Subject: Electric flying wing for crop mapping, 300 a year

Hello,

We hire out survey equipment to farms and agronomists. We need an electric flying-wing drone that flies strips over a field by itself and photographs the crop from above. Our customers are not pilots, and the aircraft will be dropped, dragged through stubble and put away dirty. We want 300 a year.

It must carry our mapping camera looking straight down. The camera weighs 290 g and measures 58 x 102 x 36 mm, with a lens 44 mm across and 15 mm long on its large face. It has its own battery and needs only a trigger signal. Our chargers are for 14.8 V packs. We want 0.7 hours in the air per charge, on about 160 W in cruise, and 3.2 kg ready to fly with the camera.

Span in the air may be 1.7 m. Packed, no section may exceed 1.1 m by 0.65 m, or it won't go on our van shelves. One person should rig it in ten minutes with one hand tool. Parts that wear or break in the field should change with hand tools.

There is no runway. It starts from our bungee, which pulls with up to 150 N through a ring of 3 mm wire, or from the hand. It comes down on stubble or wet grass, and our loggers show shocks of 10 g. In the air, allow for 25 m/s and 4 g in gusts. It flies in dry weather up to 40 °C, with dust and chaff about.

Whoever holds it must be able to kill every drive by hand, whatever the electronics are doing. If the motor's supply fails in flight, the steering must stay alive.

Your light-aircraft workshop has few hands for finishing skins, and we know you can't make a hard tool for every small fitting at this volume.

Regards,
Fleet manager

The designer's answer:

**What the field asks of the airframe**

My mass estimate is 3.6 kg: centre body 965 g, two panels at 530, drive 265, battery 800, avionics 180, camera with its mounting 330. That is over the 3.2 kg target, so I size for 3.6 kg.
- Landing: 3.6 × 9.81 × 10 = 353 N on the belly.
- Gust: 4 g, or 141 N of lift. Each panel has about 30% of the 0.745 m² area and carries 43 N.
- Launch: 150 N forward on the belly.
- Stall, at a lift coefficient of 0.8: √(2 × 35.3 / (1.225 × 0.745 × 0.8)) = 9.8 m/s, which a bungee can reach; the wind that a throw needs is to be tested.

**Decisions**

1. **Split the wing at 212 mm each side.** A one-piece wing of 1.5 m won't fit the shelf. A split on the centre line leaves halves 752 mm wide, over the 650 limit, and cuts through the bay. With two joints, a panel packs at 734 x 567 mm and the bay stays whole.

2. **Sweep and reflex instead of a tail.** The leading edge sweeps back 42.6°, and the section is about 12% thick with a reflexed rear. Plates at the tips give yaw stability. Two elevons do pitch and roll. I estimate the balance point at x 366, measured forward from the motor ring, and the neutral point at x 342. That margin is only 4% of the mean aerodynamic chord. The pack therefore slides 8 mm forward or 15 aft, and trim weights can be stuck on the hook's flange.

3. **Propeller at the tail.** At the nose it would meet the stubble first and throw dirt at the lens. The blades reach 152 mm from an axis 65 mm above the ground, so they must fold before landing. The price is a propeller that passes the hand at launch. The autopilot starts the motor only after that.

4. **Thin foam shells, not solid cores.** Our bead foam weighs 150 g a litre. A solid panel of about 7.8 litres would weigh 1.2 kg, twice the whole finished panel. Top and bottom shells have 3.5 mm skins and ribs, drafted 1°, and are glued at the chord plane. They leave the mould with their finished surface, which suits a shop with few finishing hands.

5. **Carbon tubes carry the bending.** Two joiners, 12 x 10 and 10 x 8 mm, slide in bonded sleeves. At 4 g, 43 N acting 0.23 m outboard gives 9.9 N m. The front joiner alone would see 9,900 / 88 mm³ = 113 MPa. A printed knuckle hands the load to an 8 x 6 mm spar swept 35°. Where the spar leaves the knuckle, 28.5 N acting 0.215 m further along it gives 6.1 N m / 34 mm³ = about 180 MPa, against 600 MPa or more for a carbon tube with lengthwise fibres. The front sleeve is 15 mm longer than the rear, so one joiner finds its hole before the other.

6. **One nylon screw holds each panel.** A tapered lug enters a socket in the body and an M5 screw clamps it from below. The servo lead plugs in by hand on a slack loop before the panel is pushed home, so the joint aligns no pins.

7. **A belly, not wheels.** Wheels would catch in stubble. A 260 x 68 x 1 mm laminate skid lies under a foam floor that is 7.5 mm thick for most of its length. Two 5 mm keels, 176 mm long, lead the shock into the equipment tray: 353 / (2 × 5 × 176) = 0.2 MPa in the foam, if it lands level. The camera's pane sits 10 mm above the ground.

8. **Hook and finger pockets.** The printed hook has a 6 mm throat for the ring's 3 mm wire, and about 4 mm between its tip and the belly for the wire to pass. The ring drops off aft when the bungee slackens. Its flange is glued to a broad foam block in the nose. Two pockets, 82 x 23 mm at x 370, put the hand under the balance point.

9. **Camera in a cradle.** A soft pad and one strap hold it. At rest the lens sits 8 mm above the pane. Pad and pane close off the lens's well.

10. **Cooling air kept apart.** A scoop under the tail blows on the speed controller and leaves round the motor. A bulkhead keeps its dirt out of the main bay. I estimate 9.5 l/s in the climb; 130 W of loss then warms it by 130 / (1.2 × 9.5) = 11 K.

**What the three drives need and get**

| Axis | Needs | Has |
|---|---|---|
| Elevon, each | 0.1 N m at 25° and 25 m/s. With the elevon down the horn's lever is 28 mm, so the rod carries 3.6 N and the 42 mm arm needs at most 0.15 N m | Servo: 0.25 N m rated, 0.64 stalled |
| Propeller | 0.45 N m at 9,500 rpm, 0.6 peak | 750 rpm/V motor: 0.0127 N m/A, so 35 A and 47 A, from a 60 A controller |

The motor drives the propeller directly on its own two ball bearings. The elevons turn on four nylon hinges each. Stubble can tear an elevon, and with fixed pins its hinges would have to be cut. Each hinge therefore has a steel pin, 1.2 x 6 mm, pressed into its fork. The pin stands out 2 mm for pliers and draws out sideways into a notch 12 mm wide.

**Supply and leads**

- The pack is 14.8 V, 10 Ah, 148 Wh. At 160 W, 0.7 hours takes 112 Wh, before the climb.
- The power board splits the supply. The motor has a 60 A fuse; the controls have their own 5 A fuse and converters, so a blown motor fuse leaves the steering alive.
- A latching switch sunk under the nose cuts motor and servos without the autopilot.
- Power and servo leads pass the bulkhead through a foam comb. Two hoses run from the pitot probe to its sensor.

**How the pieces are made at 300 a year**

- Shells, elevons and hatch: moulded bead foam. The trailing edge is 3 mm blunt so that the mould fills.
- Ribs, trays, tail bridge and small plates: laser-cut plywood. Firewall: laser-cut aluminium. Pads and bulkhead comb: laser-cut foam. Power board: varnished FR4.
- Skid and tip plates: routed phenolic laminate. The horns' backing plates: the same, laser-cut. Window: laser-cut acrylic.
- Knuckles, sockets, lugs, horns, motor mount, cradle, hook, scoop, tip anchors, servo frames and their seats: printed PA12, with no tools to pay back.
- Servo arms: routed acetal with a broached spline. Antenna foot: turned acetal. Pushrods: bent stainless wire.
- Bought: carbon tubes, servos, hinges, motor, propeller, battery, camera, radios, autopilot, sensors and fasteners.

**Assembly and service**

1. Fit skid, hook, probe, switch, cradle, window, trays, speed controller, bulkhead comb and sensors to the body bottom.
2. Lay in the sleeves with their ribs and sockets, the motor mount and the leads; fit the antenna to the top and glue the top on.
3. Fit the board, autopilot, radios and camera through the hatch opening.
4. Screw in the motor, plug it in from below, fit the scoop.
5. Build each panel round its spar, then add servo and pushrod.
6. Slide in the joiners, plug in and push on the panels, drive one screw each. Fit tip plates, propeller and battery, then balance and shut the hatch.

Servos come out downward after two screws and the rod. The pane, the tip plates and the scoop have two screws each. So has the pitot probe, since stubble can break it and a glued one would tear its foam socket; its hoses have the slack to follow it out. An elevon comes off once its rod and four hinge pins are out.

**Check against the brief**

| Target | Verdict |
|---|---|
| 300 a year | To be tested in the first batch; no hard tools for small fittings |
| Flies strips by itself | To be tested; the 4% margin rests on estimates, so the neutral point must be worked out first |
| Camera, 290 g, looking down | Fit met: 0.3 mm free round the body, 1 mm round the lens. The hole below is 36 mm across; whether it crops the picture depends on the lens's view angle, which the buyer must give |
| 14.8 V | Met |
| 0.7 h on 160 W | Doubtful: at 3.68 kg cruise takes about 160 × (3.68 / 3.2)^1.5 = 197 W, or 138 of the 148 Wh, which leaves next to nothing after the climb. The weight must fall or the pack grow |
| 3.2 kg | Missed: about 3.6 kg, plus 80 g of leads. A lighter foam for the shells must be weighed and load-tested; if it can't save the 0.48 kg and what the second pack and the other changes named below add, would the buyer take a heavier aircraft? |
| Span 1.7 m | Met: 1,507 mm over the screw heads |
| Packed 1.1 x 0.65 m | Met: body 946 x 424 mm with blades folded, panel 734 x 567 mm |
| One person, ten minutes, one tool | To be tested; two screws in all |
| Field repair with hand tools | Partly missed: the skid and hook are glued. Screws from below must hold them, with their heads sunk clear of the ground. A 1 mm skid can't take in a head 1.65 mm high, so its thickness and the seats for the nuts are to be worked out. The pitot probe and elevons change with hand tools; whether the hinge pins stay in when the airframe shakes is to be tested |
| Bungee, 150 N, ring of 3 mm wire | Ring fits, with about 1 mm to spare at the hook's tip; strength to be tested |
| Landing at 10 g | To be tested, above all nose-first |
| 25 m/s and 4 g | Servo torque met; stress in the printed knuckles to be worked out, glued joints and shells to be tested |
| 40 °C, dust | To be tested; the power board may reach about 100 °C if full power is held. It needs a heat sink, sized so that it can burn neither a hand nor the foam |
| Hand stop | Partly missed: the switch needs no autopilot, but acts through transistors and a converter. A shorted transistor can leave the motor live, so contacts opened by hand must break the supply of both motor and servos, whichever pack feeds them |
| Steering without motor supply | Met for a fault in the motor's branch; the pack, its plug and the board's shunt are shared, so their failure takes the steering too. A small second 14.8 V pack must also feed the controls' converters, through diodes that part it from the main pack. It drains whenever the main pack sags below it, so it must be able to carry the controls for a whole flight; its capacity is to be worked out, and its weight comes on top |

Still open: the bays are vented and drained, not watertight, and wet grass can wet the speed controller and its plug through the scoop. Both must be sealed types. The climb's 37 A exceeds the power plugs' 30 A continuous rating, so climbs must stay near a minute. Overheated plugs could start a fire, so those at the battery, the board's output and the motor must be a size rated for at least 50 A continuous: the motor peaks at 47 A, and the controls take about 2 A more. The probe under the wing root has a position error to calibrate in flight. A much lighter foam would make solid panels the better choice.

The model below doesn't yet have the lighter foam, the screwed skid and hook, the heat sink, the second pack, the larger plugs, the hand-opened contacts or the sealed speed controller and motor plug. All of them hold up its release. They shift the weight, so the loads and the balance point must be worked out again, and the foam and every seat and notch in it must be settled before the moulds are cut.

design.py (build123d, millimetres) builds the pieces and their assembly, and ends with product, the parts list, where each made piece names the folder of its shop programs. Its other words: bodies: what moves as one, the first standing still; joins: how the copies of a body hold; joints: a tree, each at 0 in the pose drawn; holds_by: the pair that keeps a setting, or hand, or load; stops: copies that meet at the end of a range; loops: pins that close a linkage; cables: drawn only; order: each copy with the way it comes from, and how far; show: about six seconds of the product at work; in_place: wound, tied or threaded where it sits; yearly: how many are made in a year; spec: the ratings, loads, sizes and flows of such a product; turn: leaves its place by turning; drives: what moves each axis; balances: it walks, flies, swims or balances. Part 1 of 3:

FILE: design.py
"""Flying-wing crop-mapping UAV. x runs forward from the motor ring, y to port, z up from the chord plane."""
import math
from functools import cache

from build123d import *


# Planform and wing section
JOINT_Y, TIP_Y, TAIL_X = 212, 750, 8
ROOT_NOSE_X, TIP_NOSE_X = 580, 86
CENTRE_EDGE_X, ROOT_EDGE_X, TIP_EDGE_X = -95, -24.5, -154  # where the section would run out
NOTCH_Y = 255
EDGE_T = 3  # blunt trailing edge, so that the mould fills
FOIL = {1: (19, 33, 10, 21, 2), -1: (10, 5, 10, 10, 7)}  # reflexed section, upper and lower shape weights in % of the chord

# Centre body: spline control values, from the centre line to the joint or from nose to tail, the fairing's from the tail forward
NOSE_X = (791, 789, 780, 755, 722, 691, 665, 641, 619, 599, 580)
POD_HEIGHT = {1: (0, 1, 5, 10, 16, 28, 33, 20, 1, 0, 0), -1: (0, 7, 16, 27, 37, 40, 42, 44, 27, 2, 0)}
POD_SPREAD = {1: (100, 83, 52, 32, 21, 13, 7, 2, 0, 0, 0), -1: (100, 99, 94, 80, 54, 24, 7, 1, 0, 0, 0)}
FAIRING_HEIGHT, FAIRING_L, FAIRING_HALF, FAIRING_TAPER = (30, 24, 14, 4, 0, 0, 0), 126, 82, 0.3
BELLY_Z = -64.5  # flat for the skid
BODY_STATIONS = range(-216, 217, 12)
WING_STATIONS = (200, 340, 480, 620, 764)

# Foam shells
# Ribbed shells in place of solid cores, since this foam weighs 150 g a litre; its beads are about 1 across
WALL, WEB, DRAFT, GLUE, WIDE_GLUE = 3.5, 3.5, 1, 0.1, 0.2
SEAM_INSET, ROOM_INSET, ROOM_EDGE = 12, 20, 74
BAY_HALF, BODY_WEB_Y, BAY_NOSE_X = 64, 140, 754
WING_WEB_Y = (275, 366, 460, 550, 638)
CHANNEL_X, CHANNEL_D = 195, 10
SHEET_PLY, TRAY_PLY, LAMINATE, FIT_PLAY = 1.5, 3, 1, 0.4

# Belly: keels and formers stand on a thick floor over the skid, and carry the trays
FORMER_X, FORMER_T, KEEL_Y, KEEL_T, FLOOR_T, NOSE_KEEL_Z = (322, 418, 635, 728), 6, 33, 5, 8, -22
SKID_X, SKID_Z, SKID_SIZE, DRAIN_X, DRAIN_D = 460, -64, (260, 68), (216, 312), 5
GRIP_AT, GRIP_SIZE, GRIP_R, GRIP_WALL, GRIP_ROOF, POCKET_DRAFT = (370, 49.5, -34), (82, 23), 8, 9, 4, 2  # finger pockets under the balance point
HOOK_AT, HOOK_FLANGE, HOOK_L, HOOK_T = (684, 0, -39), (60, 30, 2), 38, 6  # for the bungee's ring; the flange is also the seat for trim weights
HOOK_DROP, HOOK_SOLE, HOOK_THROAT, HOOK_BARB = 24, 16, (13, 6), 4.5

# Tail bay: a ram scoop cools the speed controller and the motor, and a bulkhead keeps that air out of the main bay
BULKHEAD_X, GROMMET_SIZE, GROMMET_SQUEEZE = 226, (58, 12), 0.3
LEAD_WAYS = {"minus": (-9, 4.5), "plus": (-1, 4.5), "throttle": (6, 1.6), "antenna": (12, 2), "left servo": (21, 5.6), "right servo": (-21, 5.6)}  # in the grommet: y, width
LEAD_SLOT = 7, 3  # the servos' leads leave the tail bay through slots that they nearly fill
TAIL_PORT_X, TAIL_PORT_W, SCOOP_WALL, SCOOP_BARS = (92, 196), 88, 1.2, (4, 17, 10)  # bars: number, pitch, length
SCOOP_TAIL_Z, SCOOP_KNEE, SCOOP_LIP_Z, SCOOP_RIM_Z = -23.5, (170, -52), -55.5, (-18, -37)
BRIDGE_X, BRIDGE_Z, BRIDGE_SIZE, BRIDGE_KEY, BRIDGE_LEDGE, SCOOP_SCREW_Y, SCOOP_BOSS = 164, -8, (30, 124), (8, 5), 13, 38, (10, 7, 3)  # boss: outside, bore, floor
ESC_SIZE, ESC_X, TIE_SIZE = (68, 30, 12), 158, (3.6, 1)
MR60_SIZE, MR60_NOSE = (16, 21, 8), 7

# Carbon frame
FRONT_X, REAR_X = 330, 130
JOINERS = {FRONT_X: (12, 10), REAR_X: (10, 8)}
SLEEVES = {FRONT_X: (14, 12.2), REAR_X: (12, 10.2)}
SLEEVE_L = {FRONT_X: 157, REAR_X: 142}  # the front joiner finds its sleeve first
JOINER_FLOAT, JOINER_TAPER, MOUTH, BOSS_W, BOSS_L = 1, (4, 0.7), 0.5, 26, 20
SPAR_D, SPAR_BORE, SPAR_SWEEP, SPAR_START, SPAR_L = 8, 6, 35, 22, 497
KNUCKLE_Y, KNUCKLE_BACK, KNUCKLE_L, KNUCKLE_REACH, KNUCKLE_WALL, COLLAR_WALL = 300, 10, 48, 60, 3, 2
LUG_X, LUG_W, LUG_T, LUG_L, LUG_SCREW_Y, LUG_SLOT, LUG_TAPER, LUG_PLAY = 255, 16, 5, 27, 195, (7, 5.6), (4, 1.5), 1
LUG_FLANGE, LUG_PILOT, SOCKET_L, SOCKET_BOSS_D, SOCKET_BOSS_Z, SOCKET_BORE = (40, 2.5, 22), (22, 11), 28, 14, (-14, 10.5), 11
PLUG_SIZE, PLUG_NOSE, PLUG_PITCH, SHROUD_SIZE, LEAD_SLACK = (11, 12, 6), 7, 2.54, (16, 12, 10), 42
RIB_WINDOWS = ((160, 24, 18, 3), (294, 34, 34, 10), (392, 76, 44, 14), (482, 76, 40, 13))  # x, length, height, z

# Elevons
ELEVON_Y, ELEVON_GAP, HINGE_AHEAD, NOSE_R = (275, 635), 1.5, 49, 5
HINGE_Y = [300 + 104 * k for k in range(4)]
HINGE_D, HINGE_L, HINGE_HOLE, KNUCKLE_D, HINGE_W = 3, 20, 20.5, 4.4, 4
HINGE_PIN, HINGE_NOTCH = (1.2, 6), (-2.5, 9.5)  # the notch leaves room to draw the pin outboard

# Linkage
LINK_Y, SERVO_X, SERVO_Z = 439, 197, 22.5
ARM_R, ARM_T, ARM_HUB_R, TIP_R, HOLE_PITCH, ARM_HOLE_D = 42, 4, 8.5, 3.5, 8, 2.7
HORN_X, HORN_Z, HORN_T, HORN_BASE = -41.5, 33, 4, 15
FOOT_SIZE, FOOT_Z, FOOT_SLOPE = (23, 13, 2), 3.7, 6.5
HORN_PEG_D, HORN_PEG_PITCH, HORN_PLATE_Z, HORN_PLATE = 5, 11, -3.3, (21, 10)
ROD_D, ROD_OFFSET, ROD_LEG, ROD_BEND = 2.5, 6, 12.5, 3.5
ROD_THREAD, ROD_PLAY = 4, 0.8  # M2.5 ends with lock nuts
SERVO_FACE, SERVO_FACE_AT, SERVO_FACE_SLOPE, SERVO_GROOVES = (45, 42, 2), (197.5, 414, 36.5), 5, (17.5, -13.5)
SERVO_CASE, SERVO_SHAFT_IN, SERVO_TILT = (40.7, 20, 37), 10.3, 14.4  # standard servo, one spline tooth nose up
SERVO_LUGS, SERVO_LUG_Z, SERVO_HOLES, SERVO_BOSS = (54.5, 18, 2.5), -9, (48, 10), 2
SPLINE_TEETH, SPLINE_D, SPLINE_ROOT, SPLINE_L, ARM_FLOOR, ARM_SCREW_HOLE = 25, 5.9, 5.3, 4, 1.5, 3.2
PORT_SIZE, PORT_AT, PORT_SCREWS, BASE_Z, SEAT_Z, SEAT_LAP = (86, 56), (188, 418), 76, -14.7, -8, 5  # servo opening underneath

# Winglets
WINGLET_T, WINGLET_SCREW_X, WINGLET_SCREW_Z = 2, (41, -49), 5
WINGLET_NOSE, WINGLET_SHOULDER, WINGLET_PEAK, WINGLET_KEEL = (92, 2), (-8, 64), (-154, 77), (-30, -8.5)
ANCHOR_SIZE = (102, 13, 10)

# Hatch
HATCH_X, HATCH_L, HATCH_W, HATCH_GAP = 502, 388, 120, 0.4
VENT_X, VENT_PITCH, VENT_D = 533, 75, 5
LEDGE_W, LEDGE_T, MAGNET_AT, MAGNET_D, MAGNET_T, SHELF_X, SHELF_T = 5, 5, (336, 24, 58), 8, 3, 346, 7
TONGUE_X, TONGUE_W, TONGUE_Z = (670, 688, 699), 28, 55
HATCH_RIB_X, HATCH_RIB_Y, HATCH_RIB_Z, CROSS_RIB_Z = (420, 495, 570, 648), 46, 60, 66
NICK_REACH, TAB_W, TAB_T, TAB_Z = (3.5, 7.5), 12, 0.2, 58.6  # a clear tab comes up behind the hatch's tail, and pulls it off its magnets
TAB_LINE = ((24, 0), (-0.6, 0), (-2.6, 6), (-22, 4.5))  # from the hatch's tail and TAB_Z

# Antenna
ANTENNA_AT, ANTENNA_TILT, WHIP_RAKE, WHIP_D, WHIP_L = (150, 0, 29.5), 8, 31, 5, 100
ANTENNA_FOOT_D, ANTENNA_FOOT_H, ANTENNA_NECK_D, FOOT_RIM = 38, 15, 9, 2
FOOT_ARCS = ((8.5, 8.5), 18), ((ANTENNA_NECK_D / 2, ANTENNA_FOOT_H), 8)  # dome and cove: where each ends, and its radius
STUD_D, STUD_HOLE, SPIGOT_D, ANTENNA_PAD_T, ANTENNA_PLATE_D = 6, 6.5, 12, 5, 30
STUD_L, COAX_SOCKET_H, COAX_THREAD = 13, 10, 7.5

# Motor ring, and in it the motor with its folding propeller
RING_D, RING_STEP_D, RING_STEP, RING_BORE, PEG_X, PEG_D, PEG_TOP = 84, 73, 4, 66, 23, 7, 39
CUP_WALL, CUP_FLOOR_X, CUP_FLOOR_H, CUP_PADS, AIR_WAYS = 2, 43, 52, (60, 40), ((62, 16), (30, 46))
CUP_PAD_PLAY, CUP_PAD_ROOM_L = 1, 8.5  # the pads' room in the foam
FIREWALL_T, FIREWALL_HUB, FIREWALL_ARM, FIREWALL_SCREWS, MOTOR_PCD = 3, 28, 10, (43, 25), 25
SIDE_AIR_X, SIDE_AIR_HALF, PHASE_Z, PHASE_PITCH = 28, 50, 17, 5
MOTOR_D, MOTOR_L, SHAFT_D, SHAFT_L, SHAFT_FLAT = 42, 38, 5, 17, 2
ADAPTER_L, SET_SCREW_IN, SET_SCREW_L = 15, 6.5, 5
PROP_X, PROP_PITCH, PIVOT_Y, BLADE_ROOT, YOKE_SIZE, HUB_BORE = -23, 165, 19, 8, (11, 52, 14), 8
BLADE_ROWS = ((28, 7, 6), (40, 13, 4.5), (52, 20, 3.6), (72, 25, 3), (95, 25, 2.5), (118, 21, 2), (138, 15, 1.5), (152, 6, 1))  # radius, chord, thickness

# Bay
TRAY_Z, TRAY_HALF, TRAY_BACK_X, TRAY_KEY_W, TRAY_KEY_Z = -14, 56, 338, 50, -4
PAD_SLOT, BOARD_WINDOW, WEIGHT_WINDOW = (52, 24), (64, 50), (44, 36)
BATTERY_SIZE, BATTERY_X, STRAP_X, STRAP_W, STRAP_T = (160, 65, 36), 666, (610, 660), 20, 1.2  # the pack slides 8 forward and 15 aft, to set the balance
BATTERY_PAD_X, BATTERY_PAD = 624, (100, 50, 1)
CAMERA_SIZE, CAMERA_X, CAMERA_Z, LENS_D, LENS_L = (58, 102, 36), 533, -30, 44, 15
CAMERA_PAD_T, CAMERA_PAD_SET = 6, 4.5  # free, and under the strap
CRADLE_WALL, CRADLE_PLAY, CRADLE_H, LENS_PLAY, STRAP_BAR = 1.6, 0.3, 24, 1, 3
CRADLE_WINDOW_PITCH, CRADLE_WINDOWS = 50, ((38, 16), (42, 16))  # in the long and the short walls
WINDOW_SIZE, WINDOW_Z, WINDOW_SCREWS, WINDOW_RAMP, APERTURE_D, FLANGE_T = (65, 46, 2), -53, 54, 32, 36, 2  # the pane lies 10 above the ground
AUTOPILOT_SIZE, AUTOPILOT_X, PAD_T, SOCKET_PITCH, SOCKET_DEPTH = (81.5, 50, 15.5), 453, 4, (14, 26), 4
RADIO_Y, MODEM_SIZE, RECEIVER_SIZE = 41, (53, 26, 11), (46, 26, 14)
BOARD_X, BOARD_SIZE, BOARD_R, BOARD_HOLES, SPACER_H = 378, (60, 90, 1.6), 3, (51, 81), 8
BOARD_PLUGS = {  # on the board: x, y and height
    "battery": (23, -26.5, 16), "motor": (-23, -26.5, 8), "throttle": (-25, 6, 7), "left servo": (-2, 40, 6), "right servo": (11, 40, 6),
    "camera": (-14, 40, 3.6), "supply": (25, 10, 3.6), "signals": (25, 26, 3.6), "stop": (-25, 21.5, 3.6)}
XT60_SIZE, XT60_PITCH, XT60_HOLE, XT60_DEPTH, XT60_AT = (8.2, 15.6, 24), 7.2, 4.5, 7.5, ("battery", "motor")
GPS_AT, GPS_SIZE, GPS_CHEEK = (480, 176, -4), (40, 40, 12), 4  # behind a window of the joint rib; the cheeks set the compass's heading
AIRSPEED_AT, AIRSPEED_SIZE = (431, -160, -6), (22, 16, 10)  # behind a window of the other rib
PITOT_AT, PITOT_HUB, PITOT_D, PITOT_DROP, PITOT_L, STATIC_BACK = (400, -160, -10), (10, 30, 12), 4, 30, 65, 20  # under the starboard wing root
PITOT_SCREW_PITCH, PITOT_PLATE = 21, (14, 34)  # the plate lies on the foam over the hub, and carries the screws' nuts
BARB_D, BARB_L, BARB_PITCH = 2.5, 6, 6
STOP_AT, STOP_WELL_D, STOP_HOLE_D, STOP_PAD_T, STOP_CHANNEL_X = (660, 92, -12), 26, 18, 5, 610  # sunk under the port side of the nose
STOP_D, STOP_L, STOP_HEAD, STOP_NUT = 12, 22, (14, 1.5), (14, 2)

# Fasteners
M3_CLEAR, M3_LOOSE, INSERT_D, INSERT_L, TAPPING_D = 3.4, 3.8, 4, 6, 2.2
PLUG_GRIP = 0.04

STAND = LAMINATE - SKID_Z
SIDES = (1, -1)
LOW, HIGH = (Align.CENTER, Align.CENTER, Align.MIN), (Align.CENTER, Align.CENTER, Align.MAX)
BODY_HALF, PANEL_Y = JOINT_Y - SHEET_PLY, JOINT_Y + SHEET_PLY
HINGE_SWEEP = math.degrees(math.atan2(ROOT_EDGE_X - TIP_EDGE_X, TIP_Y - JOINT_Y))
SLEEVE_END_Y = {x: JOINT_Y + length + TRAY_PLY for x, length in SLEEVE_L.items()}
JOINER_L = {x: 2 * (JOINT_Y + length) - JOINER_FLOAT for x, length in SLEEVE_L.items()}
CHANNEL_END_Y = SLEEVE_END_Y[FRONT_X] + 4
HATCH_TAIL_X = HATCH_X - HATCH_L / 2
UNDER_TRAY = TRAY_Z - TRAY_PLY
CRADLE_HALF = CAMERA_SIZE[0] / 2 + CRADLE_PLAY + CRADLE_WALL
CRADLE_Z = CAMERA_Z - CAMERA_PAD_SET - CRADLE_WALL
CRADLE_FOOT = 2 * CRADLE_HALF, LENS_D + 2 * (LENS_PLAY + CRADLE_WALL)
CAMERA_FORMER_X = [CAMERA_X + s * (CRADLE_HALF + 0.6 + FORMER_T / 2) for s in (-1, 1)]
BATTERY_Z = TRAY_Z + BATTERY_PAD[2]
ANCHOR_X = sum(WINGLET_SCREW_X) / 2
SERVO_Y = LINK_Y + ARM_T / 2 - ARM_FLOOR - SPLINE_L
ROD_L = math.hypot(SERVO_X - HORN_X, SERVO_Z + ARM_R - HORN_Z)
ROD_SLOPE = math.degrees(math.atan2(SERVO_Z + ARM_R - HORN_Z, SERVO_X - HORN_X))
MOTOR_X = CUP_FLOOR_X - FIREWALL_T
KNUCKLE = Pos(FRONT_X, KNUCKLE_Y, 0)
SPAR = Rot(0, 0, SPAR_SWEEP) * Rot(-90, 0, 0)
ANTENNA = Pos(ANTENNA_AT) * Rot(0, -ANTENNA_TILT, 0)


# ---------------------------------------------------------------- the skin

def fair(values, u, even=False):
    """A cubic B-spline over evenly spaced control values, at u from 0 to 1; an even one starts level."""
    v = [values[1] if even else 2 * values[0] - values[1], *values, 2 * values[-1] - values[-2]]
    u = min(max(u, 0), 1) * (len(values) - 1)
    k = min(int(u), len(values) - 2)
    t = u - k
    return (v[k] * (1 - t) ** 3 + v[k + 1] * (3 * t**3 - 6 * t * t + 4) + v[k + 2] * (3 * t * (1 + t - t * t) + 1) + v[k + 3] * t**3) / 6


def nose_x(y):
    if abs(y) < JOINT_Y:
        return fair(NOSE_X, abs(y) / JOINT_Y, even=True)
    return ROOT_NOSE_X + (TIP_NOSE_X - ROOT_NOSE_X) * (abs(y) - JOINT_Y) / (TIP_Y - JOINT_Y)


def edge_x(y):
    if abs(y) < JOINT_Y:
        return fair([CENTRE_EDGE_X + (ROOT_EDGE_X - CENTRE_EDGE_X) * k / 5 for k in range(6)], abs(y) / JOINT_Y, even=True)
    return ROOT_EDGE_X + (TIP_EDGE_X - ROOT_EDGE_X) * (abs(y) - JOINT_Y) / (TIP_Y - JOINT_Y)


def skin_z(x, y, side=1):
    """Height of the upper (1) or lower (-1) skin: wing section, pod and tail fairing."""
    chord = nose_x(y) - edge_x(y)
    s = min(max((nose_x(y) - x) / chord, 0), 1)
    weight = sum(w * math.comb(4, k) * s**k * (1 - s) ** (4 - k) for k, w in enumerate(FOIL[side]))
    wing = chord * math.sqrt(s) * (1 - s) * weight / 100 + s * EDGE_T / 2
    pod = fair(POD_HEIGHT[side], math.sqrt(s)) * fair(POD_SPREAD[side], abs(y) / JOINT_Y, even=True) / 100
    across = min(abs(y) / (FAIRING_HALF - FAIRING_TAPER * min(x - TAIL_X, FAIRING_L)), 1)
    fairing = fair(FAIRING_HEIGHT, (x - TAIL_X) / FAIRING_L) * math.cos(across * math.pi / 2) ** 2
    return side * (wing + pod + fairing)


def inner_z(x, y, side, depth):
    """Height of the surface that lies depth under the skin."""
    slopes = [(skin_z(x + dx, y + dy, side) - skin_z(x - dx, y - dy, side)) / 6 for dx, dy in ((3, 0), (0, 3))]
    return skin_z(x, y, side) - side * depth * math.hypot(1, *slopes)


def stations(front, back, count=22):
    """Places along a chord, closest at its ends."""
    turn = 0.88 * math.pi
    return [front + (back - front) * (1 - math.cos(turn * k / count)) / (1 - math.cos(turn)) for k in range(count + 1)]


def section(y, back):
    xs = stations(nose_x(y), back)
    points = [(x, y, skin_z(x, y)) for x in xs[::-1]] + [(x, y, skin_z(x, y, -1)) for x in xs[1:]]
    return Wire([Edge.make_spline(points, parameters=list(range(len(points)))), Edge.make_line(points[-1], points[0])])


def room_section(y, back, side, depth, inset, lean):
    xs = stations(nose_x(y) + 4 - inset, back)[2:]
    points = [(x, y, inner_z(x, y, side, depth)) for x in xs]
    corners = [points[-1], (xs[-1] - lean, y, -side * 2 * WALL), (xs[0] + lean, y, -side * 2 * WALL), points[0]]
    return Wire([Edge.make_spline(points, parameters=list(range(len(points)))), *Wire.make_polygon(corners, close=False).edges()])


def block(x0, x1, y0, y1, z0, z1):
    return Solid.make_box(abs(x1 - x0), abs(y1 - y0), abs(z1 - z0), Plane((min(x0, x1), min(y0, y1), min(z0, z1))))


def prism(corners, z0, z1):
    return Solid.extrude(Face(Wire.make_polygon([(x, y, z0) for x, y in corners])), (0, 0, z1 - z0))


def web(x0, x1, y0, y1, side, start=0):
    """A drafted web that grows from z = start up (1) or down (-1) into the skin."""
    height = 110
    grow = height * math.tan(math.radians(DRAFT))
    (x0, x1), (y0, y1) = sorted((x0, x1)), sorted((y0, y1))
    ends = [[(x0 - g, y0 - g, z), (x1 + g, y0 - g, z), (x1 + g, y1 + g, z), (x0 - g, y1 + g, z)] for g, z in ((0, start), (grow, start + side * height))]
    return Solid.make_loft([Wire.make_polygon(end) for end in ends], ruled=True)


def across(x, d, y0, y1, z=0):
    """A spanwise round."""
    return Solid.make_cylinder(d / 2, y1 - y0, Plane((x, y0, z), z_dir=(0, 1, 0)))


def upright(x, y, d, z0, z1):
    return Solid.make_cylinder(d / 2, z1 - z0, Plane((x, y, z0)))


def pad(x, y, length, width, top):
    """A drafted post in a bottom shell."""
    return web(x - length / 2, x + length / 2, y - width / 2, y + width / 2, -1, top)


def starboard(port):
    with BuildPart() as part:
        add(port)
        mirror(about=Plane.XZ, mode=Mode.REPLACE)
    return part.part


# ---------------------------------------------------------------- centre body

@cache
def body_skin():
    with BuildPart() as part:
        add(Solid.make_loft([section(y, TAIL_X - 4) for y in BODY_STATIONS]))
        add(block(TAIL_X, 900, -BODY_HALF, BODY_HALF, BELLY_Z, 200), mode=Mode.INTERSECT)
    return part.part


@cache
def body_room(side, depth=WALL, inset=ROOM_INSET, back=TAIL_X + 6, lean=0.5, ys=BODY_STATIONS):
    return Solid.make_loft([room_section(y, back, side, depth, inset, lean) for y in ys])


@cache
def body_inlay():
    """The room that the body bottom takes in the body top."""
    with BuildPart() as part:
        with BuildSketch():
            with BuildLine():
                seam = Spline([(nose_x(y) - SEAM_INSET, y) for y in BODY_STATIONS])
                Polyline(seam @ 1, (0, (seam @ 1).Y), (0, (seam @ 0).Y), seam @ 0)
            make_face()
        extrude(amount=100, dir=(0, 0, -1))
    return part.part


def hatch_prism(grow, z0=40):
    with BuildPart() as part:
        with BuildSketch(Plane.XY.offset(z0)):
            with Locations((HATCH_X, 0)):
                SlotOverall(HATCH_L + 2 * grow, HATCH_W + 2 * grow)
        extrude(amount=100)
    return part.part


def cup(grow, start, end):
    """The inside of the motor cup, or a shell round it: round at the ring, oval at the floor."""
    with BuildPart() as part:
        for x, height in ((start, RING_BORE), (end, CUP_FLOOR_H)):
            with BuildSketch(Plane.YZ.offset(x)):
                Ellipse(RING_BORE / 2 + grow, height / 2 + grow)
        loft(ruled=True)
    return part.part


def cup_pad_room():
    """It follows the outline of the motor mount's pads and ends just ahead of their web, so that the fairing keeps its wall."""
    with BuildPart() as part:
        with BuildSketch(Plane.YZ.offset(CUP_FLOOR_X)):
            Ellipse(RING_BORE / 2 + CUP_PAD_PLAY, CUP_FLOOR_H / 2 + CUP_PAD_PLAY)
            Rectangle(*[size + 2 * CUP_PAD_PLAY for size in CUP_PADS], mode=Mode.INTERSECT)
        extrude(amount=CUP_PAD_ROOM_L)
    return part.part


def body_webs(side):
    webs = [web(0, CUP_FLOOR_X + 8, -44, 44, side), web(BAY_NOSE_X + 1, 800, -60, 60, side)]
    webs += [web(BULKHEAD_X - FORMER_T / 2, BULKHEAD_X + FORMER_T / 2, -BAY_HALF - 2, BAY_HALF + 2, side)]
    for s in SIDES:
        webs += [web(0, 800, s * (BAY_HALF + 1), s * (BAY_HALF + 1 + WEB), side), web(0, 700, s * BODY_WEB_Y - WEB / 2, s * BODY_WEB_Y + WEB / 2, side)]
        webs += [web(x - BOSS_W / 2, x + BOSS_W / 2, s * (BAY_HALF + 3), s * (BAY_HALF + 14), side) for x in SLEEVES]
    return webs


def body_seats():
    """What both halves leave free on the glue face: sleeves, cable channels, the motor mount and the air's way to it."""
    reach = JOINT_Y + 5
    seats = [across(x, d + 2 * GLUE, -reach, reach) for x, (d, _) in SLEEVES.items()]
    seats += [block(CHANNEL_X - LEAD_SLOT[0] / 2, CHANNEL_X + LEAD_SLOT[0] / 2, -reach, reach, -LEAD_SLOT[1] / 2, LEAD_SLOT[1] / 2)]
    seats += [across(GPS_AT[0], CHANNEL_D, -BODY_WEB_Y - 8, GPS_AT[1] - GPS_SIZE[1] / 2 + 1), across(STOP_CHANNEL_X, CHANNEL_D, 50, 80)]
    seats += [cup(CUP_WALL + 2 * GLUE, TAIL_X - 0.1, CUP_FLOOR_X + CUP_WALL + GLUE)]
    seats += [block(SIDE_AIR_X, CUP_FLOOR_X + 12, -SIDE_AIR_HALF, SIDE_AIR_HALF, -AIR_WAYS[0][1] / 2, AIR_WAYS[0][1] / 2)]
    return seats + [cup_pad_room()]


def hatch_opening():
    with BuildPart() as part:
        add(hatch_prism(-LEDGE_W, z0=45))
        add(block(0, SHELF_X, -80, 80, 0, MAGNET_AT[2]), mode=Mode.SUBTRACT)
        for s in SIDES:
            add(upright(MAGNET_AT[0], s * MAGNET_AT[1], MAGNET_D + GLUE, MAGNET_AT[2] - MAGNET_T, MAGNET_AT[2] + 1))
    return part.part


def hatch_nick(grow=0):
    half = TAB_W / 2 + 2 + grow
    return block(HATCH_TAIL_X - NICK_REACH[0] - grow, HATCH_TAIL_X + NICK_REACH[1] + grow, -half, half, MAGNET_AT[2] - grow, 100)


def antenna_seat():
    return ANTENNA * Solid.make_cylinder(ANTENNA_FOOT_D / 2 + 0.3, 8)


@cache
def make_body_top():
    with BuildPart() as collar:
        add(hatch_prism(LEDGE_W + 2))
        add(body_room(1, WALL + LEDGE_T), mode=Mode.SUBTRACT)
    with BuildPart() as shelf:
        add(hatch_prism(LEDGE_W + 3, z0=MAGNET_AT[2] - SHELF_T))
        add(block(SHELF_X, 900, -80, 80, 0, 200), mode=Mode.SUBTRACT)
    with BuildPart() as boss:
        add(upright(ANTENNA_AT[0], 0, ANTENNA_FOOT_D + 6, 10, 60))
        split(bisect_by=Plane(ANTENNA).offset(-ANTENNA_PAD_T))
    with BuildPart() as cells:
        add(body_room(1))
        catch = block(TONGUE_X[1], TONGUE_X[2] + 8, -TONGUE_W / 2 - 5, TONGUE_W / 2 + 5, TONGUE_Z + 0.2, 100)
        add([*body_webs(1), collar.part, shelf.part, boss.part, catch], mode=Mode.SUBTRACT)
    with BuildPart() as recess:
        add(hatch_prism(HATCH_GAP))
        add(body_room(1), mode=Mode.SUBTRACT)
    with BuildPart() as part:
        add(body_skin())
        holes = upright(ANTENNA_AT[0] + 0.5, 0, SPIGOT_D + 1.5, 10, 60), upright(PEG_X, 0, PEG_D + 2 * GLUE, 20, 60)
        add([body_inlay(), cells.part, recess.part, hatch_opening(), hatch_nick(), antenna_seat(), *holes, *body_seats()], mode=Mode.SUBTRACT)
    return part.part


def grip_pocket(s, grow=0):
    (x, y, top), (length, width) = GRIP_AT, GRIP_SIZE
    with BuildPart() as part:
        for z in (top + grow, BELLY_Z - 2):
            more = grow + (top - z) * math.tan(math.radians(POCKET_DRAFT))
            with BuildSketch(Plane.XY.offset(z)):
                with Locations((x, s * y)):
                    RectangleRounded(length + 2 * more, width + 2 * more, GRIP_R + more)
        loft(ruled=True)
    return part.part


def window_outline(z):
    """The recess under the camera's pane at that height: middle, length and width. It runs out aft in a ramp, so that it scrapes no soil in."""
    share = (WINDOW_Z - z) / (WINDOW_Z + STAND)
    return CAMERA_X - share * WINDOW_RAMP / 2, WINDOW_SIZE[0] + 1 + share * (WINDOW_RAMP + 1), WINDOW_SIZE[1] + 1 + share


def window_recess():
    with BuildPart() as part:
        for z in (WINDOW_Z, -STAND):
            x, length, width = window_outline(z)
            with BuildSketch(Plane.XY.offset(z)):
                with Locations((x, 0)):
                    SlotOverall(length, width)
        loft(ruled=True)
    return part.part


def pitot_socket(grow=0):
    (x, y, top), (length, width, _) = PITOT_AT, PITOT_HUB
    more = GLUE + grow
    return block(x - length / 2 - more, x + length / 2 + more, y - width / 2 - more, y + width / 2 + more, BELLY_Z, top + grow)


def stop_well(grow=0):
    return upright(*STOP_AT[:2], STOP_WELL_D + 2 * grow, BELLY_Z, STOP_AT[2] + grow)


def belly_frame():
    """All that leads a landing from the skid, or a launch from the grips and the hook, into the trays and the bay's walls."""
    (aft, fore), keel, wall = CAMERA_FORMER_X, KEEL_Y + KEEL_T / 2, BAY_HALF + 2
    (grip_x, grip_y, grip_z), (grip_l, grip_w) = GRIP_AT, GRIP_SIZE
    frame = [pad(x, 0, FORMER_T, 2 * wall, UNDER_TRAY) for x in (*FORMER_X, aft, fore)]
    frame += [pad(x, 0, FORMER_T - 1, TRAY_KEY_W, TRAY_KEY_Z) for x in (aft, fore)]
    frame += [block(FORMER_X[0], fore, -KEEL_Y, KEEL_Y, -100, BELLY_Z + FLOOR_T), pad(grip_x, 0, FORMER_T, 2 * KEEL_Y, grip_z)]
    frame += [web(aft, fore, -keel, keel, -1, CRADLE_Z), web(aft - WINDOW_RAMP, aft, -KEEL_Y, KEEL_Y, -1, WINDOW_Z + 2)]
    frame += [web(fore, FORMER_X[2], -FORMER_T / 2, FORMER_T / 2, -1, NOSE_KEEL_Z), web(*FORMER_X[2:], -HOOK_FLANGE[1] / 2 - 3, HOOK_FLANGE[1] / 2 + 3, -1, HOOK_AT[2])]
    for s in SIDES:
        frame += [web(FORMER_X[0], aft, s * (keel - KEEL_T), s * keel, -1, UNDER_TRAY)]
        frame += [web(FORMER_X[0], grip_x + grip_l / 2 + GRIP_WALL + 2, s * (grip_y - grip_w / 2 - GRIP_WALL), s * wall, -1, grip_z + GRIP_ROOF)]
    return frame


def belly_posts():
    """Seats for the tail's bridge, the sensors and the stop switch."""
    (gps_x, gps_y, gps_z), (gps_l, gps_w, _) = GPS_AT, GPS_SIZE
    (key_l, key_w), wall = BRIDGE_KEY, BAY_HALF + 2
    posts = [web(gps_x - gps_l / 2 - GPS_CHEEK, gps_x + gps_l / 2 + GPS_CHEEK, gps_y - gps_w / 2 - GPS_CHEEK, gps_y + 6, -1, gps_z + GPS_CHEEK - 1)]
    posts += [web(PITOT_AT[0] - 10, AIRSPEED_AT[0] + AIRSPEED_SIZE[0] / 2, PITOT_AT[1] - 19, PITOT_AT[1] + 19, -1, AIRSPEED_AT[2])]
    posts += [upright(*STOP_AT[:2], STOP_WELL_D + 2 * STOP_PAD_T, BELLY_Z, STOP_AT[2] + STOP_PAD_T)]
    for s in SIDES:
        posts += [web(BRIDGE_X - BRIDGE_SIZE[0] / 2, BRIDGE_X + BRIDGE_SIZE[0] / 2, s * (wall - BRIDGE_LEDGE), s * wall, -1, BRIDGE_Z)]
        posts += [web(BRIDGE_X - key_l / 2, BRIDGE_X + key_l / 2, s * (BRIDGE_SIZE[1] / 2 - key_w), s * wall, -1, BRIDGE_Z + TRAY_PLY + 1)]
    return posts


@cache
def make_body_bottom():
    (gps_x, gps_y, gps_z), (gps_l, gps_w, gps_h) = GPS_AT, GPS_SIZE
    with BuildPart() as cells:
        add(body_room(-1))
        add(block(0, 900, -100, 100, -100, BELLY_Z + WALL), mode=Mode.SUBTRACT)
        add([*body_webs(-1), *belly_frame(), *belly_posts()], mode=Mode.SUBTRACT)
    with BuildPart() as part:
        add(body_skin())
        add(body_inlay(), mode=Mode.INTERSECT)
        add([cells.part, *body_seats()], mode=Mode.SUBTRACT)
        add([*[grip_pocket(s) for s in SIDES], window_recess(), pitot_socket(), stop_well()], mode=Mode.SUBTRACT)
        with Locations((gps_x, gps_y, gps_z)):
            Box(gps_l + FIT_PLAY, gps_w + FIT_PLAY, gps_h, align=LOW, mode=Mode.SUBTRACT)
        with Locations((BULKHEAD_X, 0, -GROMMET_SIZE[1])):
            Box(2 * FORMER_T, GROMMET_SIZE[0] - 2 * GROMMET_SQUEEZE, GROMMET_SIZE[1] + 1, align=LOW, mode=Mode.SUBTRACT)
        with BuildSketch(Plane.XY.offset(SKID_Z)):
            with Locations((SKID_X, 0)):
                SlotOverall(SKID_SIZE[0] + 2 * FIT_PLAY, SKID_SIZE[1] + 2 * FIT_PLAY)
        extrude(amount=-LAMINATE, mode=Mode.SUBTRACT)
        with BuildSketch(Plane.XY.offset(WINDOW_Z)):
            with Locations((CAMERA_X, 0)):
                SlotOverall(CRADLE_FOOT[0] - 1 + FIT_PLAY, CRADLE_FOOT[1] + FIT_PLAY)
        extrude(amount=CRADLE_Z - WINDOW_Z + 1, mode=Mode.SUBTRACT)
        with BuildSketch():
            with Locations((sum(TAIL_PORT_X) / 2, 0)):
                Rectangle(TAIL_PORT_X[1] - TAIL_PORT_X[0], TAIL_PORT_W)
            with Locations((HOOK_AT[0] + HOOK_L / 2, 0)):
                Rectangle(HOOK_L + FIT_PLAY, HOOK_T + FIT_PLAY)
            with Locations(*[(LUG_X, s * LUG_SCREW_Y) for s in SIDES]):
                Circle(6)
            with Locations(*[(x, 0) for x in DRAIN_X]):
                Circle(DRAIN_D / 2)
            with Locations(PITOT_AT[:2]):
                SlotCenterToCenter(BARB_PITCH, 2 * BARB_D, rotation=90)
                with GridLocations(0, PITOT_SCREW_PITCH, 1, 2):
                    Circle(M3_CLEAR / 2)
            with Locations(STOP_AT[:2]):
                Circle(STOP_HOLE_D / 2)
        extrude(amount=-70, mode=Mode.SUBTRACT)
    return part.part


def hatch_ribs():
    """Two beams and their cross ribs, which keep the hatch from bowing in the suction over the hump."""
    half, reach = WEB / 2, HATCH_RIB_Y + WEB / 2
    ribs = [web(SHELF_X - 2, HATCH_RIB_X[-1] + half, s * HATCH_RIB_Y - half, s * HATCH_RIB_Y + half, 1, HATCH_RIB_Z) for s in SIDES]
    ribs += [web(x - WEB, x, 1 - reach, reach - 1, 1, CROSS_RIB_Z) for x in HATCH_RIB_X]
    return ribs + [web(HATCH_RIB_X[-1] - half, TONGUE_X[0] + 2, -half, half, 1, CROSS_RIB_Z)]


@cache
def make_hatch():
    with BuildPart() as tail:
        add(hatch_prism(-LEDGE_W - 1, z0=TAB_Z))
        add(block(SHELF_X + 2, 900, -80, 80, 0, 200), mode=Mode.SUBTRACT)
        add(block(HATCH_TAIL_X - 1, SHELF_X, -TAB_W / 2 - 1, TAB_W / 2 + 1, TAB_Z, 100))
    with BuildPart() as hollow:
        add(body_room(1))
        for s in SIDES:
            add(upright(MAGNET_AT[0], s * MAGNET_AT[1], MAGNET_D + 8, MAGNET_AT[2], 100), mode=Mode.SUBTRACT)
        add([block(*TONGUE_X[:2], -TONGUE_W / 2, TONGUE_W / 2, TONGUE_Z, 100), tail.part, *hatch_ribs()], mode=Mode.SUBTRACT)
    with BuildPart() as part:
        add(body_skin())
        add(hatch_prism(0), mode=Mode.INTERSECT)
        add(hollow.part, mode=Mode.SUBTRACT)
        with BuildSketch(Plane.XY.offset(MAGNET_AT[2])):
            with Locations(*[(MAGNET_AT[0], s * MAGNET_AT[1]) for s in SIDES]):
                Circle((MAGNET_D + GLUE) / 2)
        extrude(amount=MAGNET_T, mode=Mode.SUBTRACT)
        with BuildSketch(Plane.XY.offset(MAGNET_AT[2])):
            with Locations((VENT_X, 0)), GridLocations(VENT_PITCH, 0, 3, 1):
                Circle(VENT_D / 2)
        extrude(amount=60, mode=Mode.SUBTRACT)
    return part.part


# ---------------------------------------------------------------- wing panels (drawn to port)

def behind(ahead, y0, y1):
    """The corners of all that lies aft of a line that far ahead of the trailing edge."""
    return [(edge_x(y0) + ahead, y0), (edge_x(y1) + ahead, y1), (-300, y1), (-300, y0)]


def hinge_at(y):
    """On the hinge line: y along it, x square to it and forward."""
    return Pos(edge_x(y) + HINGE_AHEAD, y, 0) * Rot(0, 0, HINGE_SWEEP)


COVE = HINGE_AHEAD + NOSE_R + ELEVON_GAP


@cache
def wing_skin():
    return Solid.make_loft([section(y, edge_x(y)) for y in (PANEL_Y, TIP_Y)], ruled=True)


@cache
def wing_room(side, depth=WALL, inset=ROOM_INSET, edge=ROOM_EDGE, lean=0.5, first=JOINT_Y):
    return Solid.make_loft([room_section(y, edge_x(y) + edge, side, depth, inset, lean) for y in (first, *WING_STATIONS[1:])])


def wing_inlay():
    """The room that the wing bottom takes in the wing top."""
    ends = JOINT_Y, WING_STATIONS[-1]
    return prism([(nose_x(y) - SEAM_INSET, y) for y in ends] + [(edge_x(y) + COVE, y) for y in ends[::-1]], 0, -40)


def wing_webs(side):
    webs = [web(-200, 600, y - WEB / 2, y + WEB / 2, side) for y in WING_WEB_Y] + [web(-200, 200, TIP_Y - WEB, TIP_Y + 20, side)]
    webs += [web(x - BOSS_W / 2, x + BOSS_W / 2, y + 8 - BOSS_L, y + 8, side) for x, y in SLEEVE_END_Y.items()]
    spar_end = (KNUCKLE * SPAR * Pos(0, 0, SPAR_START + SPAR_L)).position
    webs += [web(spar_end.X - 12, spar_end.X + 18, spar_end.Y - 12, TIP_Y, side)]
    return webs + [web(ANCHOR_X - ANCHOR_SIZE[0] / 2 - WEB, ANCHOR_X + ANCHOR_SIZE[0] / 2 + WEB, TIP_Y - ANCHOR_SIZE[1] - WEB, TIP_Y + 10, side)]


def wing_seats():
    """What top and bottom leave free on the glue face: sleeves, spar, cable channel and hinges."""
    seats = [across(x, d + 2 * GLUE, JOINT_Y, SLEEVE_END_Y[x]) for x, (d, _) in SLEEVES.items()]
    seats += [across(CHANNEL_X, CHANNEL_D, JOINT_Y, CHANNEL_END_Y), KNUCKLE * SPAR * Pos(0, 0, SPAR_START) * Solid.make_cylinder(SPAR_D / 2 + GLUE, SPAR_L + 1)]
    return seats + [hinge_at(y) * Rot(0, 90, 0) * Solid.make_cylinder((HINGE_D + GLUE) / 2, HINGE_L + 1) for y in HINGE_Y]


@cache
def make_wing_top_left():
    with BuildPart() as cells:
        add(wing_room(1))
        add(wing_webs(1), mode=Mode.SUBTRACT)
    with BuildPart() as part:
        add(wing_skin())
        notch = prism([(TAIL_X - 1, JOINT_Y), (edge_x(NOTCH_Y), NOTCH_Y), (-100, NOTCH_Y), (-100, JOINT_Y)], -20, 20)
        cut_out = prism(behind(COVE, ELEVON_Y[0] - ELEVON_GAP, ELEVON_Y[1] + ELEVON_GAP), -20, 20)
        length, depth, height = ANCHOR_SIZE
        pocket = block(ANCHOR_X - length / 2 - GLUE, ANCHOR_X + length / 2 + GLUE, TIP_Y - depth - GLUE, TIP_Y + 1, -1, height + GLUE)
        add([wing_inlay(), cells.part, notch, cut_out, pocket, *wing_seats()], mode=Mode.SUBTRACT)
        with BuildSketch(Plane.XY.offset(SERVO_Z)):
            with Locations(SERVO_FACE_AT[:2]):
                Rectangle(SERVO_FACE[0] + 0.6, SERVO_FACE[1] + 0.6)
            with Locations((SERVO_X, LINK_Y - 1.5)):
                RectangleRounded(37, ARM_T + 5, 1.5)  # the arm's slot
        extrude(amount=30, mode=Mode.SUBTRACT)
    return part.part


@cache
def make_wing_bottom_left():
    with BuildPart() as cells:
        add(wing_room(-1))
        (x, y), reach = PORT_AT, [size / 2 + SEAT_LAP + 1 for size in PORT_SIZE]
        add([*wing_webs(-1), web(x - reach[0], x + reach[0], y - reach[1], y + reach[1], -1, SEAT_Z)], mode=Mode.SUBTRACT)
    with BuildPart() as part:
        add(wing_skin())
        add(wing_inlay(), mode=Mode.INTERSECT)
        add([cells.part, *wing_seats()], mode=Mode.SUBTRACT)
        with BuildSketch(Plane.XY.offset(SEAT_Z + 1)):
            with Locations(PORT_AT):
                RectangleRounded(*PORT_SIZE, 4)
        extrude(amount=-20, mode=Mode.SUBTRACT)
    return part.part


def make_wing_top_right():
    return starboard(make_wing_top_left())


def make_wing_bottom_right():
    return starboard(make_wing_bottom_left())


@cache
def elevon_moulding():
    middle = hinge_at(sum(ELEVON_Y) / 2)
    with BuildPart() as nose:
        with BuildSketch(Plane(middle * Rot(90, 0, 0))):
            with BuildLine():
                ThreePointArc((0, NOSE_R), (NOSE_R, 0), (0, -NOSE_R))
                Polyline((0, -NOSE_R), (-6, -NOSE_R - 3), (-70, -NOSE_R - 3), (-70, NOSE_R + 3), (-6, NOSE_R + 3), (0, NOSE_R))
            make_face()
        extrude(amount=250, both=True)
    with BuildPart() as part:
        add(wing_skin())
        add(block(-200, 100, *ELEVON_Y, -20, 20), mode=Mode.INTERSECT)
        add(nose.part, mode=Mode.INTERSECT)
        with Locations(*[hinge_at(y) * Pos(2, sum(HINGE_NOTCH) / 2, 0) for y in HINGE_Y]):
            Box(10, HINGE_NOTCH[1] - HINGE_NOTCH[0], 20, mode=Mode.SUBTRACT)
        with Locations(Pos(HORN_X, LINK_Y, FOOT_Z) * Rot(0, -FOOT_SLOPE, 0)):
            Box(FOOT_SIZE[0] + 0.4, FOOT_SIZE[1] + 0.4, 6, align=LOW, mode=Mode.SUBTRACT)
        with Locations((HORN_X, LINK_Y, HORN_PLATE_Z)):
            Box(HORN_PLATE[0] + 0.6, HORN_PLATE[1] + 0.6, 6, align=HIGH, mode=Mode.SUBTRACT)
            with GridLocations(HORN_PEG_PITCH, 0, 2, 1):
                Cylinder(HORN_PEG_D / 2 + GLUE, 30, mode=Mode.SUBTRACT)
    return part.part


@cache
def make_elevon_left():
    with BuildPart() as part:
        add(elevon_moulding())
        with Locations(*[hinge_at(y) * Rot(0, -90, 0) for y in HINGE_Y]):
            Cylinder((HINGE_D + GLUE) / 2, HINGE_HOLE, align=LOW, mode=Mode.SUBTRACT)
    return part.part


def make_elevon_right():
    return starboard(make_elevon_left())


# ---------------------------------------------------------------- flat pieces

def make_joint_rib():
    """Lies flat: y is the aircraft's z."""
    with BuildPart() as part:
        with BuildSketch():
            add(Face(Plane.XZ.to_local_coords(Pos(0, -JOINT_Y, 0) * section(JOINT_Y, TAIL_X))))
            for x, (d, _) in SLEEVES.items():
                with Locations((x, 0)):
                    Circle(d / 2 + GLUE, mode=Mode.SUBTRACT)
            for x, width, height in ((LUG_X, *LUG_PILOT), (CHANNEL_X, SHROUD_SIZE[0], SHROUD_SIZE[2])):
                with Locations((x, 0)):
                    Rectangle(width + FIT_PLAY, height + FIT_PLAY, mode=Mode.SUBTRACT)
            for x, length, height, z in RIB_WINDOWS:
                with Locations((x, z)):
                    RectangleRounded(length, height, height / 2 - 2, mode=Mode.SUBTRACT)
        extrude(amount=SHEET_PLY, dir=(0, 0, 1))
    return part.part


def make_winglet():
    """Lies flat: y is the aircraft's z."""
    heel = (TIP_EDGE_X, -EDGE_T / 2)
    with BuildPart() as part:
        with BuildSketch() as outline:
            with BuildLine():
                Polyline(heel, WINGLET_PEAK, WINGLET_SHOULDER, WINGLET_NOSE, (TIP_NOSE_X, -3))
                ThreePointArc((TIP_NOSE_X, -3), WINGLET_KEEL, heel)
            make_face()
            for corner, radius in ((WINGLET_PEAK, 11), (WINGLET_SHOULDER, 110), (WINGLET_NOSE, 3), (heel, 1.5)):
                fillet(outline.vertices().sort_by_distance((*corner, 0))[0], radius)
            with Locations(*[(x, WINGLET_SCREW_Z) for x in WINGLET_SCREW_X]):
                Circle(M3_CLEAR / 2, mode=Mode.SUBTRACT)
        extrude(amount=WINGLET_T, dir=(0, 0, 1))
    return part.part


def spacer_places():
    return [(BOARD_X + i * BOARD_HOLES[0] / 2, j * BOARD_HOLES[1] / 2) for i in SIDES for j in SIDES]


def tray_notch(x):
    """Takes the key that stands on the former at x."""
    with BuildSketch() as notch:
        with Locations((x, 0)):
            Rectangle(FORMER_T - 1 + 2 * FIT_PLAY, TRAY_KEY_W + 2 * FIT_PLAY)
    return notch.sketch


def make_battery_tray():
    back, shoulder = CAMERA_FORMER_X[1] - 2, FORMER_X[-1] - 18
    with BuildPart() as part:
        with BuildSketch() as outline:
            half = [(back, TRAY_HALF), (shoulder, TRAY_HALF), (BAY_NOSE_X - 1, BATTERY_SIZE[1] / 2)]
            Polygon(*[(x, -y) for x, y in half], *half[::-1], align=None)
            with Locations(*[(x, 0) for x in STRAP_X]), GridLocations(0, BATTERY_SIZE[1] + 40, 1, 2):
                Rectangle(STRAP_W + 4, 40, mode=Mode.SUBTRACT)
            fillet(outline.vertices(), 1.5)
            add(tray_notch(CAMERA_FORMER_X[1]), mode=Mode.SUBTRACT)
            with Locations((HOOK_AT[0] + HOOK_L / 2 - 2, 0)):  # trim weights go in here
                RectangleRounded(*WEIGHT_WINDOW, 6, mode=Mode.SUBTRACT)
        extrude(amount=TRAY_PLY)
    return part.part


def make_equipment_tray():
    front = CAMERA_FORMER_X[0] + 2
    with BuildPart() as part:
        with BuildSketch():
            with Locations(((TRAY_BACK_X + front) / 2, 0)):
                RectangleRounded(front - TRAY_BACK_X, 2 * TRAY_HALF, 3)
            add(tray_notch(CAMERA_FORMER_X[0]), mode=Mode.SUBTRACT)
            with Locations((BOARD_X, 0)):
                RectangleRounded(*BOARD_WINDOW, 8, mode=Mode.SUBTRACT)
            with Locations((AUTOPILOT_X, 0)):
                SlotOverall(*PAD_SLOT, mode=Mode.SUBTRACT)
            with Locations(*spacer_places()):
                Circle(M3_CLEAR / 2, mode=Mode.SUBTRACT)
        extrude(amount=TRAY_PLY)
    return part.part


def make_tail_bridge():
    """Carries the speed controller in the scoop's stream, and the scoop's nuts."""
    with BuildPart() as part:
        with BuildSketch():
            RectangleRounded(*BRIDGE_SIZE, 2)
            with GridLocations(0, BRIDGE_SIZE[1], 1, 2):
                Rectangle(BRIDGE_KEY[0] + FIT_PLAY, 2 * BRIDGE_KEY[1] + FIT_PLAY, mode=Mode.SUBTRACT)
            with GridLocations(0, ESC_SIZE[1] + 3, 1, 2):
                Rectangle(TIE_SIZE[0] + 1.4, 3, mode=Mode.SUBTRACT)
            with GridLocations(0, 2 * SCOOP_SCREW_Y, 1, 2):
                Circle(INSERT_D / 2, mode=Mode.SUBTRACT)
        extrude(amount=TRAY_PLY)
    return part.part


def lead_depth(name):
    return 2 if "servo" in name else max(LEAD_WAYS[name][1], 2)


def make_bulkhead_grommet():
    """A comb that the roof shuts; without it, the plugs pass the bulkhead. Lies flat: x is the aircraft's y, y its z."""
    with BuildPart() as part:
        with BuildSketch():
            Rectangle(*GROMMET_SIZE, align=(Align.CENTER, Align.MAX))
            for name, (y, width) in LEAD_WAYS.items():
                with Locations((y, 0)):
                    RectangleRounded(width + 0.2, 2 * lead_depth(name), min(width, lead_depth(name)) / 2, mode=Mode.SUBTRACT)
        extrude(amount=FORMER_T)
    return part.part


def make_skid():
    x, length, width = window_outline(SKID_Z)
    with BuildPart() as part:
        with BuildSketch():
            SlotOverall(*SKID_SIZE)
            with Locations((x - SKID_X, 0)):
                SlotOverall(round(length), round(width), mode=Mode.SUBTRACT)
        extrude(amount=LAMINATE)
    return part.part

def make_camera_window():
    """A wear part, changed from outside by its two screws."""
    with BuildPart() as part:
        with BuildSketch():
            SlotOverall(*WINDOW_SIZE[:2])
            with GridLocations(WINDOW_SCREWS, 0, 2, 1):
                Circle(M3_LOOSE / 2, mode=Mode.SUBTRACT)
        extrude(amount=WINDOW_SIZE[2])
    return part.part


def make_camera_pad():
    """Soft polyurethane foam. It cushions the camera, and seals the lens's well against the bay."""
    with BuildPart() as part:
        with BuildSketch():
            RectangleRounded(*CAMERA_SIZE[:2], 3)
            Circle(LENS_D / 2 + LENS_PLAY, mode=Mode.SUBTRACT)
        extrude(amount=CAMERA_PAD_T)
    return part.part


def make_switch_plate():
    with BuildPart() as part:
        Cylinder(STOP_WELL_D / 2 - WIDE_GLUE, SHEET_PLY, align=LOW)
        Hole(STOP_D / 2 + 0.15)
    return part.part


def make_pitot_plate():
    with BuildPart() as part:
        with BuildSketch():
            RectangleRounded(*PITOT_PLATE, 2)
            SlotCenterToCenter(BARB_PITCH, 2 * BARB_D, rotation=90, mode=Mode.SUBTRACT)
            with GridLocations(0, PITOT_SCREW_PITCH, 1, 2):
                Circle(INSERT_D / 2, mode=Mode.SUBTRACT)
        extrude(amount=TRAY_PLY)
    return part.part


def make_antenna_plate():
    with BuildPart() as part:
        Cylinder(ANTENNA_PLATE_D / 2, SHEET_PLY, align=LOW)
        Hole(STUD_HOLE / 2)
    return part.part


def make_hatch_tongue():
    with BuildPart() as part:
        with BuildSketch():
            RectangleRounded(TONGUE_X[2] - TONGUE_X[0], TONGUE_W, 5)
        extrude(amount=SHEET_PLY)
    return part.part


def sleeve_stop(x):
    """Shuts the outer end of a panel's sleeve, so that the joiner stays centred; it lies in the end of the sleeve's seat."""
    with BuildPart() as part:
        Cylinder(SLEEVES[x][0] / 2, TRAY_PLY, align=LOW)
    return part.part


def make_front_sleeve_stop():
    return sleeve_stop(FRONT_X)


def make_rear_sleeve_stop():
    return sleeve_stop(REAR_X)


def make_horn_plate():
    with BuildPart() as part:
        with BuildSketch():
            RectangleRounded(*HORN_PLATE, 2)
            with GridLocations(HORN_PEG_PITCH, 0, 2, 1):
                Circle(1.25, mode=Mode.SUBTRACT)
        extrude(amount=LAMINATE)
    return part.part


def make_autopilot_pad():
    with BuildPart() as part:
        with BuildSketch():
            RectangleRounded(AUTOPILOT_SIZE[0] - 4, AUTOPILOT_SIZE[1] - 4, 4)
            SlotOverall(*PAD_SLOT, mode=Mode.SUBTRACT)
        extrude(amount=PAD_T)
    return part.part


def make_power_board():
    with BuildPart() as part:
        with BuildSketch():
            RectangleRounded(*BOARD_SIZE[:2], BOARD_R)
            with GridLocations(*BOARD_HOLES, 2, 2):
                Circle(1.6, mode=Mode.SUBTRACT)
            with Locations(*[BOARD_PLUGS[name][:2] for name in XT60_AT]), GridLocations(0, XT60_PITCH, 1, 2):
                Circle(XT60_HOLE / 2, mode=Mode.SUBTRACT)
        extrude(amount=BOARD_SIZE[2])
    return part.part


# ---------------------------------------------------------------- fittings

def make_motor_mount():
    floor = CUP_FLOOR_X + CUP_WALL
    with BuildPart() as part:
        with BuildSketch(Plane.YZ):
            Circle(RING_D / 2)
        extrude(amount=TAIL_X)
        chamfer(part.edges().group_by(Axis.X)[0], 0.6)
        add(cup(CUP_WALL, TAIL_X, floor))
        add(upright(PEG_X, 0, PEG_D, CUP_FLOOR_H / 2, PEG_TOP))
        with BuildSketch(Plane.YZ.offset(floor)):
            Ellipse(RING_BORE / 2, CUP_FLOOR_H / 2)
            Rectangle(*CUP_PADS, mode=Mode.INTERSECT)
        extrude(amount=INSERT_L - CUP_WALL + 1)
        add(cup(0, RING_STEP, CUP_FLOOR_X), mode=Mode.SUBTRACT)
        with BuildSketch(Plane.YZ):
            Circle(RING_STEP_D / 2)
        extrude(amount=RING_STEP, mode=Mode.SUBTRACT)
        with BuildSketch(Plane.YZ.offset(CUP_FLOOR_X)):
            for size in AIR_WAYS:
                RectangleRounded(*size, 2)
            with GridLocations(*FIREWALL_SCREWS, 2, 2):
                Circle(INSERT_D / 2)
        extrude(amount=10, mode=Mode.SUBTRACT)
        with BuildSketch(Plane.XZ):  # side ports, which blow on the windings
            with Locations((SIDE_AIR_X, 0)):
                RectangleRounded(30, AIR_WAYS[0][1], 3, align=(Align.MIN, Align.CENTER))
        extrude(amount=RING_D / 2, both=True, mode=Mode.SUBTRACT)
    return part.part


def make_tail_scoop():
    """Also the tail bay's cover: with it off, fingers reach the motor's plug."""
    (back, front), half = (TAIL_PORT_X[0] + FIT_PLAY, TAIL_PORT_X[1] - FIT_PLAY), TAIL_PORT_W / 2 - FIT_PLAY
    (boss_d, bore, floor), (bars, pitch, bar_l) = SCOOP_BOSS, SCOOP_BARS
    sole = [(back, SCOOP_TAIL_Z), SCOOP_KNEE, (front, SCOOP_LIP_Z)]
    post = [BRIDGE_X + s * BRIDGE_SIZE[0] / 2 for s in SIDES]
    rim = [(front, SCOOP_RIM_Z[1]), *[(x, BRIDGE_Z) for x in post], (post[1] - 14, SCOOP_RIM_Z[0] - 7), (back, SCOOP_RIM_Z[0])]
    with BuildPart() as room:
        with BuildSketch(Plane.XZ):
            Polygon(*[(x, z + SCOOP_WALL) for x, z in sole], (front, 0), (back, 0), align=None)
        extrude(amount=half - SCOOP_WALL, both=True)
        with Locations((BRIDGE_X, 0, BRIDGE_Z)), GridLocations(0, 2 * SCOOP_SCREW_Y, 1, 2):
            Cylinder(boss_d / 2, 60, align=HIGH, mode=Mode.SUBTRACT)
        with Locations((front - bar_l / 2, 0, SCOOP_RIM_Z[1] - 2)), GridLocations(0, pitch, 1, bars):  # they keep grass out
            Box(bar_l, SCOOP_WALL, 30, align=HIGH, mode=Mode.SUBTRACT)
    with BuildPart() as part:
        with BuildSketch(Plane.XZ):
            Polygon(*sole, *rim, align=None)
        extrude(amount=half, both=True)
        add(room.part, mode=Mode.SUBTRACT)
        with Locations((BRIDGE_X, 0, BRIDGE_Z)), GridLocations(0, 2 * SCOOP_SCREW_Y, 1, 2):
            Hole(M3_LOOSE / 2)
            with Locations((0, 0, -floor)):
                Cylinder(bore / 2, 60, align=HIGH, mode=Mode.SUBTRACT)
    return part.part


def make_launch_hook():
    """The origin is under the flange, at the hook's open end. The ring drops off aft as the bungee goes slack."""
    reach, gap = HOOK_THROAT
    with BuildPart() as part:
        with BuildSketch(Plane.XZ) as outline:
            Polygon((0, 0), (0, -HOOK_DROP), (HOOK_SOLE, -HOOK_DROP), (HOOK_L, -5), (HOOK_L, 0), align=None)
            fillet(outline.vertices().group_by(Axis.Y)[0], 2)
            with Locations((0, HOOK_BARB + gap / 2 - HOOK_DROP)):
                SlotOverall(2 * reach, gap, mode=Mode.SUBTRACT)
        extrude(amount=HOOK_T / 2, both=True)
        with BuildSketch():
            with Locations((HOOK_L + 2 - HOOK_FLANGE[0] / 2, 0)):
                RectangleRounded(*HOOK_FLANGE[:2], 4)
        extrude(amount=HOOK_FLANGE[2])
    return part.part


def make_firewall():
    """A cross: the cooling air and the phase leads pass between its arms."""
    lean = math.degrees(math.atan2(*FIREWALL_SCREWS[::-1]))
    with BuildPart() as part:
        with BuildSketch():
            RectangleRounded(FIREWALL_HUB, FIREWALL_HUB, 2)
            for s in SIDES:
                SlotCenterToCenter(math.hypot(*FIREWALL_SCREWS), FIREWALL_ARM, rotation=s * lean)
        extrude(amount=FIREWALL_T)
        Hole(5)
        with GridLocations(*FIREWALL_SCREWS, 2, 2):
            Hole(M3_LOOSE / 2)
        with PolarLocations(MOTOR_PCD / 2, 4, 45):  # the base of a 42 mm outrunner
            Hole(M3_CLEAR / 2)
    return part.part
